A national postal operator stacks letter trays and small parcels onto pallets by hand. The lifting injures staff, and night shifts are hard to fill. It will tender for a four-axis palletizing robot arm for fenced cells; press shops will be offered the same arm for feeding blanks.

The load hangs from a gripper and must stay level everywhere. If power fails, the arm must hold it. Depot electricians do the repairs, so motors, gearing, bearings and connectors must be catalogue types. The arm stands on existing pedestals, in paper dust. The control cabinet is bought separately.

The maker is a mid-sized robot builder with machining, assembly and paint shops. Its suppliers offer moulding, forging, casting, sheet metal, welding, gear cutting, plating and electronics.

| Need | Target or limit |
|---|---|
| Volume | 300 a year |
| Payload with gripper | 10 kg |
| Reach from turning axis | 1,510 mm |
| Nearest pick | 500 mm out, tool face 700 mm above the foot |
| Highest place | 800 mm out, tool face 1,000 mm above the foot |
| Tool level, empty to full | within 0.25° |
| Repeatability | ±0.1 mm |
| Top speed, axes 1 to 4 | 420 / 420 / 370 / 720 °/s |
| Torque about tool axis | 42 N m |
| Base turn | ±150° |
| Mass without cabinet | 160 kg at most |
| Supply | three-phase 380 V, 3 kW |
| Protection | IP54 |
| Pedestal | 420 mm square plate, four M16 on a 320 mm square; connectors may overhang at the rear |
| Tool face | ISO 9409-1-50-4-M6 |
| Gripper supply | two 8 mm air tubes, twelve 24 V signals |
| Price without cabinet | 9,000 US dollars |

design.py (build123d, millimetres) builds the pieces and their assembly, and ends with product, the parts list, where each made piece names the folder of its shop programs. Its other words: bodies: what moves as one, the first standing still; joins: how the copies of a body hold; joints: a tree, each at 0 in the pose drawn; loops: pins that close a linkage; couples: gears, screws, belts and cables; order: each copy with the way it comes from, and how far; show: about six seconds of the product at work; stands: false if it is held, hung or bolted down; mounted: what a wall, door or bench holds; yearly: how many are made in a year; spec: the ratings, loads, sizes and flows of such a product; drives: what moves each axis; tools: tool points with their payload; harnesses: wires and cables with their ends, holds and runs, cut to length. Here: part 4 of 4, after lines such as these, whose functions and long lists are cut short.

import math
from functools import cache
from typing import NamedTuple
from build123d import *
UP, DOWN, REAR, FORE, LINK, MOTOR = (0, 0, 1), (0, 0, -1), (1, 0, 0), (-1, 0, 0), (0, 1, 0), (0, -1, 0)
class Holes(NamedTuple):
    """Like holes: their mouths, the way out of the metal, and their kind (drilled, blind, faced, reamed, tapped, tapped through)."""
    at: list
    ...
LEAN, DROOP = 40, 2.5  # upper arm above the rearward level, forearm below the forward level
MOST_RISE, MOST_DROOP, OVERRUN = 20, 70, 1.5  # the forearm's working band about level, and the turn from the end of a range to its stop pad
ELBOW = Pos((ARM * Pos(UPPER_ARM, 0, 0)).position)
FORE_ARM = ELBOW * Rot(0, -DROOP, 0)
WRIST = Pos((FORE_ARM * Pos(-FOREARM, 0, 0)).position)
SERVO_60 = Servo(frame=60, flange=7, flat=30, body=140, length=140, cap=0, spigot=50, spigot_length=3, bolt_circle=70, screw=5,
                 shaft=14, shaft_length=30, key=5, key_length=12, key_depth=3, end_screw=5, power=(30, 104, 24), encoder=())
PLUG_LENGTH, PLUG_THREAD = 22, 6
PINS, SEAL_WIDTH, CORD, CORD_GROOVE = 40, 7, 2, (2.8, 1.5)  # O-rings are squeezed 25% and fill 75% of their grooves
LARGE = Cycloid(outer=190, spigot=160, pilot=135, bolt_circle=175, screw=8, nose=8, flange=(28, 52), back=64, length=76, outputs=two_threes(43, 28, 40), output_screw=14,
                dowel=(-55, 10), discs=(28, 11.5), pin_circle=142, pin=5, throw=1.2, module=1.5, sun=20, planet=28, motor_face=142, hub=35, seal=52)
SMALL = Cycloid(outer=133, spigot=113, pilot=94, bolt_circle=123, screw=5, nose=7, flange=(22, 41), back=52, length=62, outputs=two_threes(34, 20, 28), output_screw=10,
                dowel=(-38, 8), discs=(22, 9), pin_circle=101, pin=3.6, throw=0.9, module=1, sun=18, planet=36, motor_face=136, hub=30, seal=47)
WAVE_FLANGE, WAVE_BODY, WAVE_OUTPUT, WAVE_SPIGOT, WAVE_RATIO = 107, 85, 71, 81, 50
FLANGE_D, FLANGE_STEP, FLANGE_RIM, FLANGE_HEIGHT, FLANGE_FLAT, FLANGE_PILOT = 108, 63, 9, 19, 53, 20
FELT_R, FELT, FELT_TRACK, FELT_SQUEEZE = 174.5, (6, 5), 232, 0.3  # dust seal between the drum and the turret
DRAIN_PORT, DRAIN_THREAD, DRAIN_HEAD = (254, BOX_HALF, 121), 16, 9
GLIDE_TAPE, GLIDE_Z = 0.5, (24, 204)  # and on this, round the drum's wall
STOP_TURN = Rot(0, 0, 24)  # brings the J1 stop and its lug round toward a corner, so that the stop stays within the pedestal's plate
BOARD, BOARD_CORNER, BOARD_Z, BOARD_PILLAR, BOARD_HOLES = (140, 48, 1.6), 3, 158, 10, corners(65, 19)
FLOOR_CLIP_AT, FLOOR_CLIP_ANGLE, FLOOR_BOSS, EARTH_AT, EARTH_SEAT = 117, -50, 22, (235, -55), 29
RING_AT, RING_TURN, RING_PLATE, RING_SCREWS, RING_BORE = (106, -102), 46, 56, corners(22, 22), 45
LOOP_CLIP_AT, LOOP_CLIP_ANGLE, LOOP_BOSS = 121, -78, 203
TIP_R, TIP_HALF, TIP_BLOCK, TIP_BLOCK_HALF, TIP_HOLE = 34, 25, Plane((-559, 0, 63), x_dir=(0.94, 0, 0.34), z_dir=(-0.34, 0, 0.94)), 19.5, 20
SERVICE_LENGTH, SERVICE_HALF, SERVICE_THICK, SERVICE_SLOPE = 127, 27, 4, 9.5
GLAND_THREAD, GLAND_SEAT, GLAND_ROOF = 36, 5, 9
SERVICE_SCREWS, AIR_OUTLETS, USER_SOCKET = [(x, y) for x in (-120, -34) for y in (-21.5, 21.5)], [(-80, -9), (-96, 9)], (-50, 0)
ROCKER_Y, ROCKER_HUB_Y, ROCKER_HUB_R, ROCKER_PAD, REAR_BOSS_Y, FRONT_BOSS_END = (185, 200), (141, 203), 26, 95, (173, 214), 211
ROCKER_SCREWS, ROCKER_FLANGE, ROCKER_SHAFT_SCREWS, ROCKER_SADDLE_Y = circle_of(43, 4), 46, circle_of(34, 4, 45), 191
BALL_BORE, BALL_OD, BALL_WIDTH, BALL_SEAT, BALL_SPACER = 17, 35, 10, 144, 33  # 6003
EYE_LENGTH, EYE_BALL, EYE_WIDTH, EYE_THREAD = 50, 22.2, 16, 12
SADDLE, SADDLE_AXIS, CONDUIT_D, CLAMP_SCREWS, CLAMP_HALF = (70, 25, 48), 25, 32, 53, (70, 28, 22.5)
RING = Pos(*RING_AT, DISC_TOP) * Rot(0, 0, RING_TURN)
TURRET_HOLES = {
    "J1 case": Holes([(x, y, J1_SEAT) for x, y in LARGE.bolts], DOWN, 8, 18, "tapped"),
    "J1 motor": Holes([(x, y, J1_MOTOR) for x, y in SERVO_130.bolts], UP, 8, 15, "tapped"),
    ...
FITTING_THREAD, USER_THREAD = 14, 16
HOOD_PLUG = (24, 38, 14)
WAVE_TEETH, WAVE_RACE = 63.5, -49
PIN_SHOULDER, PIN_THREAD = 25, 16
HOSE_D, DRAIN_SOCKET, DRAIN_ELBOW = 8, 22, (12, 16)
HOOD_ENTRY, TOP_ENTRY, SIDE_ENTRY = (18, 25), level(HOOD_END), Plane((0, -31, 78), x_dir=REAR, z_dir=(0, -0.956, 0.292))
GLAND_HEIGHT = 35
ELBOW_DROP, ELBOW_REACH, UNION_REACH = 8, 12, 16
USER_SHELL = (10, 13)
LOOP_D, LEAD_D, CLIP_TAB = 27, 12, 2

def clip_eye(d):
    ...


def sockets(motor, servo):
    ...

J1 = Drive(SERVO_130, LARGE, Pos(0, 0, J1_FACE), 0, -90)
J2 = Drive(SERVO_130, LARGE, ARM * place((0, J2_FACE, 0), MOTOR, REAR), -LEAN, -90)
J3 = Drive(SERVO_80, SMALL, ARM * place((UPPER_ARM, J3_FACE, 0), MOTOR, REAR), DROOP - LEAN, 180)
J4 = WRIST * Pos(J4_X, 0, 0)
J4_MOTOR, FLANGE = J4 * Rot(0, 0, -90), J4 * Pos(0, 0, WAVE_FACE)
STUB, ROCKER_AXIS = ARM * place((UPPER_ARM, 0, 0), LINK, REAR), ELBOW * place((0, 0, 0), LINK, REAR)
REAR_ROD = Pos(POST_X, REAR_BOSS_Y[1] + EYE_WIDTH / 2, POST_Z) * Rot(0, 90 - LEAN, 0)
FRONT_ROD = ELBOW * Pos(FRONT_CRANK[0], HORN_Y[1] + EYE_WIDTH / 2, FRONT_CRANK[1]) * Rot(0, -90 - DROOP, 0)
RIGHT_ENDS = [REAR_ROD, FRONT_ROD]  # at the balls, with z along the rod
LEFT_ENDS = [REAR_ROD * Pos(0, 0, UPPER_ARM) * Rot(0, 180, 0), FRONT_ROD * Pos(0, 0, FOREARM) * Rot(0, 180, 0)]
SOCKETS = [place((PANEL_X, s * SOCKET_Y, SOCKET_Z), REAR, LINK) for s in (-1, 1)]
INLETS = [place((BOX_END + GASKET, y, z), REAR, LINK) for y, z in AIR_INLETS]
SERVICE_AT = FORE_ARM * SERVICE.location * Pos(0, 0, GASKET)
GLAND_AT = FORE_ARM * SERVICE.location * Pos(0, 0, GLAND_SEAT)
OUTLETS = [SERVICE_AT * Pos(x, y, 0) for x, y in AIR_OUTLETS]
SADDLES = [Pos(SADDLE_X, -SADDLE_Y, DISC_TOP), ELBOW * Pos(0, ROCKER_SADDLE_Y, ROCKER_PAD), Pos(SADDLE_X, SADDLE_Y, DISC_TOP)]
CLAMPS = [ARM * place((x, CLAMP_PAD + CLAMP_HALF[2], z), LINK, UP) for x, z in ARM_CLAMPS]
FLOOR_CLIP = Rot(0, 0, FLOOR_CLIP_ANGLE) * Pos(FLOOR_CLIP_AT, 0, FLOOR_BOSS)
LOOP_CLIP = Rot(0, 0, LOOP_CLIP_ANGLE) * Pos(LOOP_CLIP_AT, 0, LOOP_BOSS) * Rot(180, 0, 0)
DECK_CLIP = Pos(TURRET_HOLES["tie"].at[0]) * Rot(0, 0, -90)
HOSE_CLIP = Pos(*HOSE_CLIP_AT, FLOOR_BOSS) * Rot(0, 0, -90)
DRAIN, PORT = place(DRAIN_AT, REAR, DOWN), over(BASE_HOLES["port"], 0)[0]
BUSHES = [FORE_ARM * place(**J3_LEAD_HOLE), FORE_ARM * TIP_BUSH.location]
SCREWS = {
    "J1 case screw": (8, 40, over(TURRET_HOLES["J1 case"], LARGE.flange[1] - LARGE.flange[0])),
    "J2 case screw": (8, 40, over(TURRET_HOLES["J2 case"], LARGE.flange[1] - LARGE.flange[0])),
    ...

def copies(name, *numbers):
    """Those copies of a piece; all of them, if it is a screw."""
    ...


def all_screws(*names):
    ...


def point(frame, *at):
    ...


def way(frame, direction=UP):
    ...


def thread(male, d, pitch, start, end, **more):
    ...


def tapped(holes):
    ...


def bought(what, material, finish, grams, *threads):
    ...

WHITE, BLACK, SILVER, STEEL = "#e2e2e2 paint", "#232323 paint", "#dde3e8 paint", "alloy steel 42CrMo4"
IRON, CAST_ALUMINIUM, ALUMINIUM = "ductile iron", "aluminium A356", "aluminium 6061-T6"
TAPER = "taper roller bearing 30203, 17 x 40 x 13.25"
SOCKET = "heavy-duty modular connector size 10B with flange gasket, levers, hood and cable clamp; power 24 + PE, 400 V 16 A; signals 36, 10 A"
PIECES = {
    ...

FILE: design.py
    "Wrist motor plug": bought("flat hybrid servo plug, 14 pins, keyed, 630 V 5 A", "PBT-GF30", "black plastic", 20, thread(True, 19, 1, 0, 2 - PLUG_THREAD)),
    "Pivot seal": bought("rotary shaft seal 22 x 35 x 7, type A, nbr", "rubber", "black rubber", 9),
    "Pivot bearing cone": bought(TAPER, "bearing steel 100Cr6", "ground steel", 50),
    "Pivot bearing cup": bought(TAPER, "bearing steel 100Cr6", "ground steel", 25),
    "Pivot shim": bought("shim ring DIN 988 28 x 40 x 0.5", "spring steel", "bright steel", 2.5),
    "Rocker inner ring": {"bought": "BEARING 6003"},  # sealed on both sides and greased for life, 2RS
    "Rocker outer ring": {"bought": "BEARING 6003"},
    "Earth lock washer": bought("serrated lock washer DIN 6798 A 6.4", "spring steel", "zinc steel", 0.4),
    "End washer": bought("large washer ISO 7094 M6, 6.6 x 22 x 2", "mild steel S235", "zinc steel", 5),
    **{f"{joint} carrier washer": bought(f"hardened washer ISO 7089 M{r.output_screw}, 300 HV", "steel C45", "zinc steel", grams) for joint, r, grams in (("J2", LARGE, 8.6), ("J3", SMALL, 3.6))},
    "End screw": {"bought": "ISO7380 M6x12"},
    "Post dowel": {"bought": "ISO2338 6x12"},
    "Right-hand nut": {"bought": "ISO4035 M12"},
    "Left-hand nut": bought("thin nut DIN 439 M12, left-hand", "mild steel S235", "zinc steel", 8, thread(False, 12, 1.75, 0, 6, hand="left")),
    **{f"{hand.title()}-hand {part}": bought(f"spherical rod eye ISO 12240-4 series K, bore 12, tapped {hand}-hand, 19 kN", STEEL, "chrome", grams, *threads)
       for hand in ("right", "left") for part, grams, threads in (("eye", 81, [thread(False, 12, 1.75, -EYE_LENGTH, 22 - EYE_LENGTH, hand=hand)]), ("ball", 26, []))},
    "Rod pin": bought("hardened shoulder screw ISO 7379 12 x 25, M10", STEEL, "bright steel", 45, thread(True, 10, 1.5, -PIN_SHOULDER, -PIN_SHOULDER - PIN_THREAD)),
    "Stop pad": bought("polyurethane stop buffer 14 x 6 with M4 stud", "TPU", "#dcdcdc plastic", 2, thread(True, 4, 0.7, 0, -4)),
    "Grease plug": bought("screw plug DIN908 M10x1 with captive seal, steel, hexagon socket 5", "mild steel S235", "zinc steel", 7.3, thread(True, 10, 1, 0, -8)),
    "Drain port": bought("push-in bulkhead connector M16x1.5, 8 mm tube to female M10x1", "brass C360", "nickel", 48, thread(True, DRAIN_THREAD, 1.5, 0, -9), thread(False, 10, 1, DRAIN_HEAD, 0)),
    "Drain elbow": bought("push-in swivel elbow M10x1, 8 mm tube", "brass C360", "nickel", 24, thread(True, 10, 1, 0, -7)),

    "Glide tape": bought(f"self-adhesive polyamide glide tape {GLIDE_Z[1] - GLIDE_Z[0]} x {GLIDE_TAPE}, cut to length", "PA6", "white plastic", 90) | {"flexible": True},
    "Socket housing": bought(SOCKET, "aluminium A380", "#5c5c5c paint", 110),
    "Power insert": bought(SOCKET, "PC", "grey plastic", 60),
    "Signal insert": bought(SOCKET, "PC", "grey plastic", 60),
    "Socket lever": bought(SOCKET, "stainless steel 304", "bright steel", 20),
    "Power hood": bought(SOCKET, "aluminium A380", "#7c7c7c paint", 190),
    "Signal hood": bought(SOCKET, "aluminium A380", "#7c7c7c paint", 190, *tapped(Holes([tuple(SIDE_ENTRY.origin)], tuple(SIDE_ENTRY.z_dir), HOOD_ENTRY[1], 3, fine=1.5))),
    "Hood gland": bought("nickel-plated cable gland M25 x 1.5", "brass C360", "nickel", 70, thread(True, HOOD_ENTRY[1], 1.5, 0, -4)),
    "Hood grommet": bought(SOCKET, "rubber NBR", "black rubber", 2),
    "Air inlet": bought("push-in bulkhead union M14x1, 8 mm tube, 10 bar", "brass C360", "nickel", 22, thread(True, FITTING_THREAD, 1, 0, 14)),
    "Air outlet": bought("push-in bulkhead elbow M14x1, 8 mm tube, 10 bar", "brass C360", "nickel", 26, thread(True, FITTING_THREAD, 1, 0, 14)),
    "Fitting nut": bought("bulkhead nut M14x1", "brass C360", "nickel", 3, thread(False, FITTING_THREAD, 1, 0, 4)),
    "Board pillar": bought("hexagon standoff M3 x 10, tapped through", "brass C360", "nickel", 1.6, thread(False, 3, 0.5, 0, BOARD_PILLAR)),
    **{name: bought(f"rubber-lined retaining clip DIN 3016-1, {d} x 15, long leg for M6", "galvanised steel DX51D", "black rubber", grams)
       for name, d, grams in (("Loop clip", LOOP_D, 22), ("Hose clip", HOSE_D, 10))},
    "Conduit gland": bought("conduit fitting M36 x 1.5 with strain relief, IP65", ALUMINIUM, "nickel", 90, thread(True, GLAND_THREAD, 1.5, 0, -GLAND_ROOF)),
    "User socket": bought("circular panel socket, 12 solder pins, M16x1, 60 V 2 A", "PA6-GF30", "black plastic", 12, thread(True, USER_THREAD, 1, 0, -SERVICE_THICK)),
    "Lead bush": bought(f"slit cable grommet {LEAD_D} x {TIP_HOLE} x 5", "rubber NBR", "black rubber", 1),
    "Turret grommet": bought(f"slit cable grommet {LOOP_D} x {RING_BORE} x 5", "rubber NBR", "black rubber", 7),  # in all grommets, putty closes the gaps between the cables
    "Felt seal": bought(f"oiled wool felt sealing strip {FELT[0]} x {FELT[1]}, cut to length", "felt", "grey felt", 12),
    **{name: {"bought": f"ISO4762 M{d}x{length}", "finish": "zinc steel"} for name, (d, length, _) in SCREWS.items()},  # class 12.9 in zinc flake at the drives and the J1 stop, else 8.8
}

DRIVES = {"J1": (J1, "Large", 1, "base", "turret"), "J2": (J2, "Large", 2, "upper arm", "turret"), "J3": (J3, "Small", 1, "upper arm", "forearm")}  # bodies of carrier and case


def motor_fixed(joint, size, k):
    return [f"{joint} motor housing-1", f"{size} stator-{k}", f"{size} brake-{k}", f"{size} encoder-{k}", *copies(f"{size} motor bearing", 2 * k - 1, 2 * k)]


def with_case(joint):
    _, size, k, *_ = DRIVES[joint]
    return [*motor_fixed(joint, size, k), *copies(f"{size} motor plug", 2 * k - 1, 2 * k), *copies(f"{size} main bearing", 2 * k - 1, 2 * k),
            *[f"{size} {part}-{k}" for part in ("reducer case", "case O-ring", "motor O-ring", "input seal")], *all_screws(f"{joint} case", f"{joint} motor")]


def with_carrier(joint):
    _, size, k, *_ = DRIVES[joint]
    return [f"{size} reducer carrier-{k}", f"{size} carrier O-ring-{k}", f"{size} carrier dowel-{k}", *all_screws(f"{joint} carrier")]


def washers(joint):
    return [copy.replace("screw", "washer") for copy in all_screws(f"{joint} carrier")]


BODIES = {
    "base": ["Base-1", *with_carrier("J1")],
    "turret": ["Turret-1", *with_case("J1"), *with_case("J2"), "Link post-1", *copies("Post dowel", 1, 2), "Rod pin-1", "Right-hand ball-1", *copies("Stop pad", 3, 5), "Zero mark-2",
               *copies("Grease plug", 2, 3, 4), *copies("Loop clip", 2, 3), "Turret grommet-1", "Ring plate-1", "Conduit saddle-1", "Pale saddle-1", *copies("Clamp sleeve", 1, 2, 3, 4),
               *all_screws("Post", "Ring", "Saddle", "Pinch", "Turret mark", "Loop clip", "Deck clip")],
    "upper arm": ["Upper arm-1", *with_carrier("J2"), *with_carrier("J3"), "Grease plug-5", "Rocker shaft-1", *copies("Rocker inner ring", 1, 2), "Inner spacer-1", "End washer-1",
                  "End screw-1", *copies("Clamp half", 1, 2, 3, 4), *copies("Clamp sleeve", 5, 6, 7, 8), *all_screws("Rocker shaft", "Clamp"), *washers("J2"), *washers("J3")],
    "forearm": ["Forearm-1", *with_case("J3"), "Stop pad-4", *copies("Grease plug", 6, 7), "Wrist shaft-1", *copies("Pivot bearing cone", 1, 2), "Service gasket-1", "Service plate-1",
                "Conduit gland-1", "User socket-1", *copies("Air outlet", 1, 2), *copies("Fitting nut", 3, 4), *copies("Lead bush", 1, 2), *all_screws("Service")],
    "wrist": ["Wrist cradle-1", *motor_fixed("J4", "Wrist", 1), "Wrist motor plug-1", "Wrist input seal-1", "Wrist motor O-ring-1", "Circular spline-1", "Wrist case O-ring-1",
              *[f"{part}-{k}" for part in ("Pivot seal", "Pivot bearing cup", "Pivot shim", "Wrist cap") for k in (1, 2)], "Rod pin-4", "Left-hand ball-2", "Wrist pointer-1", "Cable ring-1",
              *copies("Stop pad", 6, 7), *all_screws("J4 motor", "J4 case", "Near cap", "Far cap", "Cable ring", "Pointer")],
    "flange": ["Tool flange-1", "Flexspline-1", "Zero mark-3", *all_screws("Flange", "Flange mark")],
    "rocker": ["Rocker-1", *copies("Rocker outer ring", 1, 2), "Outer spacer-1", "Rocker cap-1", *copies("Rod pin", 2, 3), "Left-hand ball-1", "Right-hand ball-2", "Conduit guide-1",
               *copies("Clamp sleeve", 9, 10), *all_screws("Rocker cap", "Rocker saddle")],
    **{f"{rod.lower()} rod": [f"{rod} rod-1", *[f"{hand}-hand {part}-{k}" for hand in ("Right", "Left") for part in ("stud", "nut", "eye")]] for k, rod in ((1, "Rear"), (2, "Front"))},
    "J4 rotor": ["Wrist rotor-1", "Wrist key-1", "Wave generator-1", "J4 gear screw-1"],
}


def hinge(name, on, moves, frame, axis=MOTOR, **more):
    return {"name": name, "type": "hinge", "on": on, "moves": moves, "at": point(frame), "axis": list(axis), **more}


# The controller's ranges: J2 -140 to 0, where 0 is level forward; J3 -20 to 155, where 0 is stretched. As on any parallelogram arm, the two have
# their whole ranges only together: the forearm's droop, DROOP + J2 + J3 as drawn, stays between -MOST_RISE and MOST_DROOP, and just beyond
# either a toe meets its pad in the wrist. "after" is no lock: either joint, run alone from that pose, reaches this limit before its own
J2_DRAWN, J3_DRAWN = LEAN - 180, 180 - LEAN + DROOP
JOINTS = [
    hinge("J1", "base", "turret", J1.main_bearings[0], UP, range=[-170, 170]),
    hinge("J2", "turret", "upper arm", J2.main_bearings[0], range=[-140 - J2_DRAWN, -J2_DRAWN], after={"J3": -MOST_RISE - DROOP}),
    hinge("J3", "upper arm", "forearm", J3.main_bearings[0], range=[-MOST_RISE - J3_DRAWN, 155 - J3_DRAWN], after={"J2": 125}),
    hinge("wrist pivot", "forearm", "wrist", WRIST, range=[DROOP - MOST_DROOP, DROOP + MOST_RISE]),
    hinge("J4", "wrist", "flange", J4 * Pos(0, 0, WAVE_RACE), UP, range=[-360, 360]),
    hinge("rocker pivot", "upper arm", "rocker", STUB * Pos(0, 0, BALL_SEAT + BALL_WIDTH)),
    hinge("rear rod foot", "turret", "rear rod", REAR_ROD),
    hinge("front rod foot", "rocker", "front rod", FRONT_ROD),
    hinge("J4 rotor", "wrist", "J4 rotor", J4, UP),
]
COUPLES = [{"follows": "J4 rotor", "drive": "J4", "ratio": -WAVE_RATIO, "between": ["Wave generator-1", "Flexspline-1"], "unit": True}]
for joint, (drive, size, k, carrier_body, case_body) in DRIVES.items():
    axis, turn = way(drive.carrier), -1 if joint == "J2" else 1  # turn of the case on the carrier for each degree of the joint
    BODIES[f"{joint} rotor"] = [f"{size} rotor-{k}", f"{size} key-{k}", f"{size} input gear-{k}", f"{size} bonded seal-{k}", f"{joint} gear screw-1"]
    JOINTS.append(hinge(f"{joint} rotor", case_body, f"{joint} rotor", drive.rotor, axis))
    for n in (1, 2):
        crank, disc, copy = f"{joint} crank {n}", f"{joint} disc {n}", 2 * k - 2 + n
        BODIES |= {crank: [f"{size} reducer crank-{copy}"], disc: [f"{size} cycloid disc-{copy}"]}
        JOINTS += [hinge(crank, carrier_body, crank, drive.cranks[n - 1] * Pos(0, 0, drive.reducer.back), axis), hinge(disc, crank, disc, drive.discs[n - 1] * Pos(drive.reducer.crank, 0, 4), axis)]
        COUPLES += [{"follows": disc, "drive": joint, "ratio": -PINS * turn, "between": [*BODIES[disc], f"{size} reducer {'case' if turn > 0 else 'carrier'}-{k}"], "unit": True},
                    {"follows": crank, "drive": disc, "ratio": -1, "between": [*BODIES[crank], *BODIES[disc]], "unit": True}]
    COUPLES.append({"follows": f"{joint} rotor", "drive": joint, "ratio": -drive.reducer.ratio * turn, "between": [f"{size} input gear-{k}", f"{size} reducer crank-{2 * k - 1}"], "planet": True})

# Screws, rod pins, pads' studs and the threaded fittings are set with thread locker, which also seals the holes that are tapped through; it has no join
JOINS = [
    *[[seal, housing, "press"] for seal, housing in (("Large input seal-1", "Turret-1"), ("Large input seal-2", "Turret-1"), ("Small input seal-1", "Forearm-1"),
                                                     ("Wrist input seal-1", "Wrist cradle-1"), ("Pivot seal-1", "Wrist cradle-1"), ("Pivot seal-2", "Wrist cradle-1"))],
    ["Wrist shaft-1", "Forearm-1", "press"], ["Turret grommet-1", "Turret-1", "press"], ["Felt seal-1", "Base-1", "glue"], ["Glide tape-1", "Base-1", "glue"],
    ["Large carrier dowel-1", "Base-1", "press"], ["Large carrier dowel-2", "Upper arm-1", "press"], ["Small carrier dowel-1", "Upper arm-1", "press"],
    *[[f"{part}-{k}", holder, "press"] for part, holder in (("Pivot bearing cone", "Wrist shaft-1"), ("Post dowel", "Turret-1"), ("Lead bush", "Forearm-1")) for k in (1, 2)],
    *[[f"{hand}-hand stud-{k}", f"{rod} rod-1", "solder"] for hand in ("Right", "Left") for k, rod in ((1, "Rear"), (2, "Front"))],  # silver brazed by torch before plating
]


def put(names, direction, travel=60):
    return {"put": [names] if isinstance(names, str) else names, "from": list(direction), "travel": travel}


def fasten(name):
    _, length, places = SCREWS[name + " screw"]
    return put(all_screws(name), way(places[0]), length + 5)


def group(name, first, *steps):
    return {"group": name, "steps": [{"put": [first] if isinstance(first, str) else first}, *steps]}


def fit_reducer(joint):
    drive, size, k, *_ = DRIVES[joint]
    unit = [f"{size} reducer case-{k}", f"{size} reducer carrier-{k}", *[f"{size} {part}-{n}" for part in ("reducer crank", "cycloid disc", "main bearing") for n in (2 * k - 1, 2 * k)]]
    return [put(f"{size} input seal-{k}", way(drive.case)),
            group(f"{joint} reducer", unit, put(f"{size} case O-ring-{k}", way(drive.case), 30), put(f"{size} carrier O-ring-{k}", way(drive.case, DOWN), 10)),
            put(f"@{joint} reducer", way(drive.case, DOWN), 100), fasten(f"{joint} case")]


def fit_motor(joint):
    drive, size, k, *_ = DRIVES[joint]
    return [group(f"{joint} motor", [*motor_fixed(joint, size, k), f"{size} rotor-{k}"], put(f"{size} key-{k}", way(drive.rotor, REAR), 15),
                  *[put(f"{size} {part}-{k}", way(drive.rotor, DOWN)) for part in ("input gear", "bonded seal")], fasten(f"{joint} gear"),
                  put(f"{size} motor O-ring-{k}", way(drive.rotor, DOWN), 100)),
            put(f"@{joint} motor", way(drive.rotor), 250), fasten(f"{joint} motor"), put(copies(f"{size} motor plug", 2 * k - 1, 2 * k), way(drive.motor, REAR), 20)]


def build_rod(rod, k):
    ends = (("Right", RIGHT_ENDS[k - 1]), ("Left", LEFT_ENDS[k - 1]))
    return group(f"{rod} rod", f"{rod} rod-1", *[put([f"{hand}-hand {part}-{k}" for part in parts], way(at, DOWN), 40) for parts in (["stud"], ["nut"], ["eye", "ball"]) for hand, at in ends])


INSERTS = {1: "Power insert-1", 2: "Signal insert-1"}
# The base stands on an open trestle. The turret hangs over it from the crane while the cable loop is clipped to both; the arm's end of the harness
# lies coiled on it until the arm is built, with the saddles, the guide and the gland threaded on.
ORDER = [
    {"put": ["Base-1"]}, put("Glide tape-1", UP, 230), put("Loop liner-1", UP, 230), fasten("Liner"), put("Large carrier dowel-1", UP, 100),
    put("Drain elbow-1", REAR, 220), put("Drain port-1", LINK), put("Grease plug-1", LINK), put("Hose clip-1", UP, 230), fasten("Hose clip"), put("Rating plate-1", MOTOR), fasten("Rating"),
    put("Stop block-1", UP), fasten("Stop"), put("Stop pad-1", way(STOP_TURN, MOTOR)), put("Stop pad-2", way(STOP_TURN, LINK)), put("Zero mark-1", UP), fasten("Stop mark"), put("Felt seal-1", UP),
    put("Loop clip-1", UP, 230), fasten("Floor clip"), put("Earth lock washer-1", UP, 20), fasten("Earth"),
    group("turret", "Turret-1", *fit_reducer("J1"), put("Loop clip-2", DOWN), fasten("Loop clip"), put("Zero mark-2", UP), fasten("Turret mark")),
    put("@turret", UP, 120), fasten("J1 carrier"), put("Grease plug-2", REAR), *[put(f"Stop pad-{k}", TURRET_HOLES[pad].out, 20) for k, pad in ((3, "stop pad"), (5, "rear pad"))], *fit_motor("J1"),
    put("Turret grommet-1", UP), put("Ring plate-1", UP), fasten("Ring"), put("Loop clip-3", UP), fasten("Deck clip"),
    put(["Conduit saddle-1", "Pale saddle-1"], UP), fasten("Pinch"), put(copies("Clamp sleeve", 1, 2, 3, 4), UP, 50), fasten("Saddle"),
    *fit_reducer("J2"), group("upper arm", "Upper arm-1", put(["Large carrier dowel-2", "Small carrier dowel-1"], MOTOR)),
    put("@upper arm", LINK, 160), put(washers("J2")[:2], LINK), put(washers("J2")[2:], LINK), fasten("J2 carrier"),
    put("Grease plug-5", LINK), put(copies("Grease plug", 3, 4), MOTOR), *fit_motor("J2"),
    put(copies("Post dowel", 1, 2), UP), {"put": ["Link post-1"], "path": [[0, 0, 8], [0, 100, 0]]}, fasten("Post"),
    group("wrist", "Wrist cradle-1", put("Wrist input seal-1", UP), put("Stop pad-6", DOWN), put("Stop pad-7", UP),
          group("J4 motor", [*motor_fixed("J4", "Wrist", 1), "Wrist rotor-1"], put("Wrist motor O-ring-1", DOWN)), put("@J4 motor", UP, 160), fasten("J4 motor"),
          put("Wrist motor plug-1", MOTOR), put("Wrist key-1", MOTOR, 15), put("Wave generator-1", DOWN), fasten("J4 gear"),
          group("J4 reducer", ["Circular spline-1", "Flexspline-1"], put("Wrist case O-ring-1", UP)), put("@J4 reducer", DOWN), fasten("J4 case"),
          put("Wrist pointer-1", LINK), fasten("Pointer"), put("Tool flange-1", DOWN), fasten("Flange"), put("Zero mark-3", LINK), fasten("Flange mark"),
          put("Cable ring-1", UP), fasten("Cable ring")),
    group("forearm", "Forearm-1", put("@wrist", FORE, 100), put("Wrist shaft-1", LINK, 110),  # under the bench press, on a sleeve through the near ear
          *[put(f"{part}-{k}", out) for k, out in ((1, MOTOR), (2, LINK)) for part in ("Pivot seal", "Pivot bearing cone", "Pivot bearing cup", "Pivot shim", "Wrist cap")],
          fasten("Near cap"), fasten("Far cap"), *fit_reducer("J3"), put("Stop pad-4", way(FORE_ARM, DOWN), 10)),
    put("@forearm", MOTOR), put(washers("J3"), LINK), fasten("J3 carrier"), put(copies("Grease plug", 6, 7), MOTOR), *fit_motor("J3"),
    put("Rocker shaft-1", LINK), fasten("Rocker shaft"),
    group("rocker", "Rocker-1", put(["Rocker inner ring-1", "Rocker outer ring-1"], LINK), put("Outer spacer-1", LINK), put("Inner spacer-1", LINK),
          put(["Rocker inner ring-2", "Rocker outer ring-2"], LINK)),
    put("@rocker", LINK), put("End washer-1", LINK), put("End screw-1", LINK), put("Rocker cap-1", LINK), fasten("Rocker cap"),
    build_rod("Rear", 1), put("@Rear rod", LINK), put(copies("Rod pin", 1, 2), LINK),
    build_rod("Front", 2), put("@Front rod", UP), put("Rod pin-3", MOTOR, 45), put("Rod pin-4", LINK),
    put("Conduit guide-1", UP), put(copies("Clamp sleeve", 9, 10), UP), fasten("Rocker saddle"),
    put(copies("Clamp half", 1, 2), LINK), put(copies("Clamp half", 3, 4), LINK), put(copies("Clamp sleeve", 5, 6, 7, 8), LINK), fasten("Clamp"),
    put("Conduit gland-1", way(GLAND_AT)), *[put(f"Lead bush-{k}", way(at), 15) for k, at in enumerate(BUSHES, 1)], put("Service gasket-1", way(SERVICE_AT)),
    group("service plate", "Service plate-1", put("User socket-1", way(SERVICE_AT)), put(copies("Air outlet", 1, 2), way(SERVICE_AT, DOWN)),
          put(copies("Fitting nut", 3, 4), way(SERVICE_AT))),
    put("@service plate", way(SERVICE_AT)), fasten("Service"),
    group("panel", "Connector panel-1", put(copies("Air inlet", 1, 2), FORE), put(copies("Fitting nut", 1, 2), REAR),
          *[put([f"Socket housing-{k}", INSERTS[k], *hood, *copies("Socket lever", 2 * k - 1, 2 * k)], REAR) for k, hood in ((1, ["Power hood-1", "Hood grommet-1"]), (2, ["Signal hood-1"]))],
          fasten("Socket"), put("Hood gland-1", way(SOCKETS[1] * SIDE_ENTRY.location), 15),
          put(copies("Board pillar", 1, 2, 3, 4), FORE), fasten("Pillar"), put("Encoder board-1", FORE), fasten("Board")),
    put("Panel gasket-1", REAR), put("@panel", REAR), fasten("Panel"), *[{"put": [part], "path": [[0, 0, 5], [100, 0, 0]]} for part in ("Lid gasket-1", "Box lid-1")], fasten("Lid"),
]

# Electrics. The cabinet (left out) takes 3 x 380 V, 5.4 A, and feeds the two sockets of the base:
#   X1  motor phases from servo drives 1 to 4 (380 V; 6.5, 6.5, 2.6 and 1.6 A, three times that for seconds), protective earth,
#       and the four brakes (24 V; 0.9, 0.9, 0.5 and 0.3 A) from the drives' brake outputs. The stop buttons open a two-channel
#       safety relay, which takes the torque off all drives and the 24 V off all brakes, so that their springs close them.
#   X2  each encoder's 5 V, 0.15 A and RS-485 pair from its drive, and twelve 24 V, 0.5 A user lines from the I/O board.
# The encoder board adds 3.6 V, 0.1 mA each from its lithium cell, which keeps the turn counts. The arm has no fan and no other sensor.
# Breaker and fuses are in the cabinet, and each drive trips on its motor's overload. The base and each motor have an earth core of their own; with its screen, that of J4 stays under 0.1 ohm.
# Each motor cable's screen is bonded at the motor and at X1. Each encoder's screen passes the board on a track of its own, to X2 and its drive.
MOTOR_LEADS = {"J1": (1, 8.1, 6.5, 0.9), "J2": (1, 8.1, 6.5, 0.9), "J3": (0.75, 7.4, 2.6, 0.5), "J4": (0.75, 7.4, 1.6, 0.3)}  # mm2, diameter, phase and brake amps
POWER_CORES = {"U": "brown", "V": "black", "W": "grey", "PE": "green-yellow", "BRAKE+": "red 0.25 mm2", "BRAKE-": "blue 0.25 mm2", "SCREEN": "white"}
ENCODER_CORES = {"5V": "red", "0V": "black", "D+": "green", "D-": "yellow", "SCREEN": "white", "VBAT": "pink", "GND": "grey"}
DRIVE_LINES = 5  # the first so many of an encoder's cores go on to its drive
USER_CORES = ["white", "brown", "green", "yellow", "grey", "pink", "blue", "red", "black", "violet", "grey-pink", "red-blue"]
CONDUIT, BRAID, ENCODER_CABLE = "conduit 24", "grey braid", "6x0.14 screened robot cable, twisted pairs"


def encoder_net(joint, core):
    return core if core in ("VBAT", "GND") else f"{joint}_{core}"


def power_cores(joint, first=0, screen=len(POWER_CORES)):
    """Net, the pins at the supply's end and at the motor's, colour and amps. A screen ends in a sleeved tail."""
    *_, phase, brake = MOTOR_LEADS[joint]
    return [["PE", str(screen if core == "SCREEN" else first + n), str(n), colour, 0] if core in ("PE", "SCREEN") else
            [f"{joint}_{core}", str(first + n), str(n), colour, brake if "BRAKE" in core else phase] for n, (core, colour) in enumerate(POWER_CORES.items(), 1)]


def encoder_cores(joint, first=0, second=0):
    return [[encoder_net(joint, core), str(first + n), str(second + n), colour, 0 if core == "SCREEN" else 0.15] for n, (core, colour) in enumerate(ENCODER_CORES.items(), 1)]


def lead_end(on, by, frame, at, out, **more):
    return {"on": on, "by": by, "at": point(frame, *at), "out": way(frame, out), **more}


def motor_ends(joint, out):
    """The cables leave the plugs sideways."""
    drive, size, k, *_ = DRIVES[joint]
    d = drive.servo.power[2]
    return {f"{joint} {use}": lead_end(f"{joint} motor housing-1", "M23 7" if size == "Large" else "M17 7", frame, Vector(out) * d / 2 + Vector(0, 0, PLUG_LENGTH / 2), out,
                                       drawn=f"{size} motor plug-{2 * k - 1 + n}", keyed="coded insert", fitted_in_place=joint == "J3")
            for n, (use, frame) in enumerate(zip(("power", "encoder"), sockets(drive.motor, drive.servo)))}


def hold(frame, at, along, **kind):
    return {"at": point(frame, *at), "along": way(frame, along), **kind}


def run(*via, **more):
    return {"via": list(via), **more}


def in_drum(angle, z):
    return point(Rot(0, 0, angle), LOOP_CLIP_AT + clip_eye(LOOP_D)[0], 0, z)


def led(frame, *points):
    return [point(frame, *at) for at in points]


def inline_ends(out, mates=None):
    """The wrist lead's two plug pairs. They are joined at the service opening, and drawn forward into the forearm before its bush is set."""
    return {use: lead_end("Forearm-1", by, INLINE, (0, 0, z), out, row=way(INLINE), **({"mates": f"{mates}.{use}"} if mates else {}))
            for use, by, z in (("J4 power", "Micro-Fit 2x4", -6), ("J4 encoder", "Nano-Fit 2x4", 7))}


GROUND, CLIP_EYE, INLINE = Location(), clip_eye(LOOP_D), FORE_ARM * Pos(-385, -21, 58) * Rot(0, -12, 0)
PANEL_SLACK = 150  # lets the panel be laid down in front of the box
# The loop in the drum, the run on the disc and all motor leads
HARNESSES = [{
    "name": "Arm",
    "after": "Felt seal-1",
    "ends": {
        # The crimped contacts are pushed into their inserts once they have passed the turret's hole
        **{f"X{k}": lead_end(f"Socket housing-{k}", f"heavy-duty {pins}", SOCKETS[k - 1], (0, 0, 8), DOWN, drawn=INSERTS[k], amps=amps, fitted_in_place=True)
           for k, pins, amps in ((1, 29, 16), (2, 36, 10))},
        "earth": lead_end("Earth screw-1", "ring M6", GROUND, (*EARTH_AT, EARTH_SEAT), LINK, row=list(UP)),
        "board": {"board": "Encoder board-1", "ref": "J5"},
        **{f"{joint} board": {"board": "Encoder board-1", "ref": joint, "keyed": "numbered sleeves"} for joint in MOTOR_LEADS},
        **motor_ends("J1", (0, -1, 0)), **motor_ends("J2", (0, -1, 0)), **motor_ends("J3", (-0.7, 0.7, 0)), **inline_ends(REAR),
        "user": lead_end("Service plate-1", "M12 12", SERVICE_AT * Pos(*USER_SOCKET), (USER_SHELL[0] / 2, 0, 3.5 - USER_SHELL[1]), REAR, drawn="User socket-1", fitted_in_place=True),
        **{f"inlet {k}": lead_end(f"Air inlet-{k}", "fitting", INLETS[k - 1], (0, 0, -UNION_REACH), DOWN) for k in (1, 2)},
        **{f"outlet {k}": lead_end(f"Air outlet-{k}", "fitting", OUTLETS[k - 1], (ELBOW_REACH, 0, -ELBOW_DROP), REAR) for k in (1, 2)},
    },
    "holds": {
        "box": hold(FLOOR_CLIP, (CLIP_EYE[0], 30, CLIP_EYE[2]), LINK),
        "floor clip": hold(FLOOR_CLIP, CLIP_EYE, LINK, by="Loop clip-1", after="Floor clip screw-1"),
        "turret clip": hold(LOOP_CLIP, CLIP_EYE, LINK, by="Loop clip-2", after="Loop clip screw-1"),
        "ring": hold(RING, (0, 0, -2.5), UP, by="Turret grommet-1", after="Turret grommet-1"),
        "deck": hold(DECK_CLIP, CLIP_EYE, MOTOR, by="Loop clip-3", after="Deck clip screw-1"),
        "near saddle": hold(SADDLES[0], (0, 0, SADDLE_AXIS), LINK, by="Conduit saddle-1", after="Pinch screw-1"),
        "far saddle": hold(SADDLES[2], (0, 0, SADDLE_AXIS), LINK, by="Pale saddle-1", after="Pinch screw-2"),
        "low clamp": hold(CLAMPS[0], (0, 0, 0), LINK, by="Clamp half-3", after="Clamp half-3"),
        "high clamp": hold(CLAMPS[1], (0, 0, 0), LINK, by="Clamp half-4", after="Clamp half-4"),
        "gland": hold(GLAND_AT, (0, 0, GLAND_HEIGHT - 3), DOWN, by="Conduit gland-1", after="Conduit gland-1"),
        "elbow bush": hold(BUSHES[0], (0, 0, -2.5), UP, by="Lead bush-1", after="Lead bush-1"),
        "elbow fork": hold(FORE_ARM, (-88, -115, 48), (0.35, -0.9, -0.25)),
        "wrist fork": hold(INLINE, (70, 10, 10), (-1, -0.2, -0.2)),
    },
    "runs": [
        run("X1", 205 + PANEL_SLACK, "box", cover="ties"), run("X2", 250 + PANEL_SLACK, "box"), run("X1", 125 + PANEL_SLACK, "earth"), run("X2", 150, "board"),
        *[run(end, length + PANEL_SLACK, "box") for end, length in (("inlet 1", 195), ("inlet 2", 205), ("J1 board", 245), ("J2 board", 230), ("J3 board", 215), ("J4 board", 210))],
        # In the loop the cables lie loose and greased, so that each bends about its own axis
        run("box", 30, "floor clip", 830, in_drum(-100, 36), in_drum(-150, 34), in_drum(-182, 40), in_drum(-214, 120), in_drum(-178, 205), in_drum(-130, 200), "turret clip"),
        run("turret clip", 115, "ring", 215, "deck", 119, "near saddle", cover=BRAID),
        run("ring", 233, "J1 power"), run("ring", 308, "J1 encoder"), run("deck", 185, "J2 power"), run("deck", 230, "J2 encoder"),
        run("near saddle", 210, "far saddle", 415, "low clamp", 296, "high clamp",
            650, *led(ELBOW, (-62, 222, -42), (-28, 296, 20), (-8, 298, 104), *[(0, ROCKER_SADDLE_Y + y, ROCKER_PAD + SADDLE_AXIS) for y in (35, 0, -35)],
                      (-20, 105, 138), (-45, 42, 180)),
            "gland", cover=CONDUIT),
        run("gland", 86, *led(FORE_ARM, (-66, 0, 94), (-82, 0, 90)), "user"),
        run("gland", 111, *led(FORE_ARM, (-68, -4, 94), (-92, -9, 90)), "outlet 1"), run("gland", 125, *led(FORE_ARM, (-68, 4, 94), (-92, 9, 90)), "outlet 2"),
        run("gland", 107, *led(FORE_ARM, (-58, 0, 90), (-72, 0, 60)), "elbow bush", 155, *led(FORE_ARM, (-122, -12, 62), (-124, -48, 60)), "elbow fork", cover=BRAID),
        run("elbow fork", 93, "J3 power"), run("elbow fork", 138, "J3 encoder"),
        run("gland", 314, *led(FORE_ARM, (-68, 4, 96), (-100, 12, 94), (-170, 0, 102), (-270, 0, 100)), "wrist fork"), run("wrist fork", 66, "J4 power"), run("wrist fork", 66, "J4 encoder"),
    ],
    "wires": [["PE", "X1.25", "earth.1", "2.5 mm2 green-yellow"]],
    "cables": [
        *[{"kind": f"4x{area}+2x0.25 screened robot cable 600 V", "d": d, "from": "X1", "to": f"{joint} power", "cores": power_cores(joint, 6 * j, 26 + j)}
          for j, (joint, (area, d, *_)) in enumerate(MOTOR_LEADS.items())],
        *[{"kind": ENCODER_CABLE, "d": 5, "from": f"{joint} board", "to": f"{joint} encoder", "cores": encoder_cores(joint)} for joint in MOTOR_LEADS],
        *[{"kind": "4x0.14 screened cable, twisted pairs", "d": 4.4, "from": "X2", "to": "board", "cores": encoder_cores(joint, DRIVE_LINES * j, DRIVE_LINES * j)[:DRIVE_LINES]}
          for j, joint in enumerate(MOTOR_LEADS)],
        {"kind": "12x0.14 robot cable", "d": 5.8, "from": "X2", "to": "user",
         "cores": [[f"USER{n}", str(DRIVE_LINES * len(MOTOR_LEADS) + n), str(n), colour, 0.5] for n, colour in enumerate(USER_CORES, 1)]},
        *[{"kind": "PU hose 8x5", "d": HOSE_D, "from": f"inlet {k}", "to": f"outlet {k}"} for k in (1, 2)],
    ],
}, {
    "name": "Wrist",
    "after": "Conduit gland-1",
    "ends": {
        **inline_ends(FORE, "Arm"),
        "J4 plug": lead_end("J4 motor housing-1", "M17 14", sockets(J4_MOTOR, SERVO_60)[0], (-HOOD_PLUG[1] / 2, 0, HOOD_PLUG[2] / 2), FORE, drawn="Wrist motor plug-1"),
    },
    "holds": {"fork": hold(INLINE, (-60, 10, -2), (-1, 0.2, -0.1)), "tip bush": hold(BUSHES[1], (0, 0, -2.5), UP, by="Lead bush-2", after="Lead bush-2")},
    "runs": [run("J4 power", 56, "fork"), run("J4 encoder", 56, "fork"),
             run("fork", 148, *led(FORE_ARM, (-525, 0, 20)), "tip bush", 330, *led(WRIST, (5, -38, 115), (-30, -95, 100), (-70, -100, 35), (-105, -50, 35)), "J4 plug", cover=BRAID)],
    "wires": [[net, f"J4 power.{pin}", f"J4 plug.{pin}", f"{colour} flex 600 V", amps] for net, pin, _, colour, amps in power_cores("J4") if "BRAKE" in net],
    "cables": [{"kind": "4x0.75 screened robot cable 600 V", "d": 6.9, "from": "J4 power", "to": "J4 plug", "cores": [core for core in power_cores("J4") if "BRAKE" not in core[0]]},
               {"kind": ENCODER_CABLE, "d": 5, "from": "J4 encoder", "to": "J4 plug", "cores": encoder_cores("J4", 0, len(POWER_CORES))}],
}, {
    "name": "Drain",
    "after": "Drain port-1",
    "ends": {"elbow": lead_end("Drain elbow-1", "fitting", DRAIN, (DRAIN_ELBOW[1], 0, DRAIN_ELBOW[0]), REAR), "port": lead_end("Drain port-1", "fitting", PORT, (0, 0, -DRAIN_SOCKET), DOWN)},
    "holds": {"clip": hold(HOSE_CLIP, clip_eye(HOSE_D), LINK, by="Hose clip-1", after="Hose clip screw-1")},
    "runs": [run("elbow", 130, "clip", 180, "port")],
    "cables": [{"kind": "PU hose 8x5", "d": HOSE_D, "from": "elbow", "to": "port"}],
}]


product = {
    "name": "Four-axis palletizing robot arm, 10 kg, 1510 mm",
    "yearly": 300,
    "pieces": PIECES,
    "bodies": BODIES,
    "joins": JOINS,
    "joints": JOINTS,
    "loops": [{"between": ["rear rod", "rocker"], "at": point(LEFT_ENDS[0]), "axis": list(LINK)}, {"between": ["front rod", "wrist"], "at": point(LEFT_ENDS[1]), "axis": list(LINK)}],
    "couples": COUPLES,
    # Motor torque x ratio x 0.8 (strain wave 0.66), and three times that at peak; at J1 and J2 the reducer's own ratings are lower, and hold.
    "drives": [{"joint": "J1", "by": ["Large stator-1", "Large rotor-1"], "rated": 412, "peak": 1029, "speed": 420, "brake": True},
               {"joint": "J2", "by": ["Large stator-2", "Large rotor-2"], "rated": 412, "peak": 1029, "speed": 420, "brake": True},
               {"joint": "J3", "by": ["Small stator-1", "Small rotor-1"], "rated": 155, "peak": 460, "speed": 370, "brake": True},
               {"joint": "J4", "by": ["Wrist stator-1", "Wrist rotor-1"], "rated": 42, "peak": 127, "speed": 720, "brake": True}],
    "tools": [{"on": "Tool flange-1", "at": point(FLANGE, 0, 0, -FLANGE_HEIGHT), "payload_kg": 10}],
    "harnesses": HARNESSES,
    "order": ORDER,
    "show": [{"move": {"J1": -45, "J2": 60, "J3": -45, "J4": 45}, "seconds": 1.2},
             {"move": {"J1": -45, "J2": 90, "J3": -38, "J4": 45}, "seconds": 0.8},
             {"move": {"J1": -45, "J2": 58, "J3": -58, "J4": 45}, "seconds": 0.8},
             {"move": {"J1": 60, "J2": 85, "J3": -90, "J4": -150}, "seconds": 1.4},
             {"move": {"J1": 60, "J2": 106, "J3": -78, "J4": -150}, "seconds": 0.8},
             {"move": {"J1": 0, "J2": 0, "J3": 0, "J4": 0}, "seconds": 1.4}],
    "stands": False,  # bolted down by four M16 anchors, inside a fence: its links and rods are not guarded
    "mounted": ["Base-1"],
    "spec": {"grams": 140000, "volts": 380, "watts": 3000, "ip": 54, "mates": [["Tool flange-1", "PCD 50"], ["Base-1", "holes 320"]],
             "loads": [{"on": "Tool flange-1", "newtons": 100, "way": list(DOWN)}, {"joint": "J4", "newton_metres": 42}]},
}
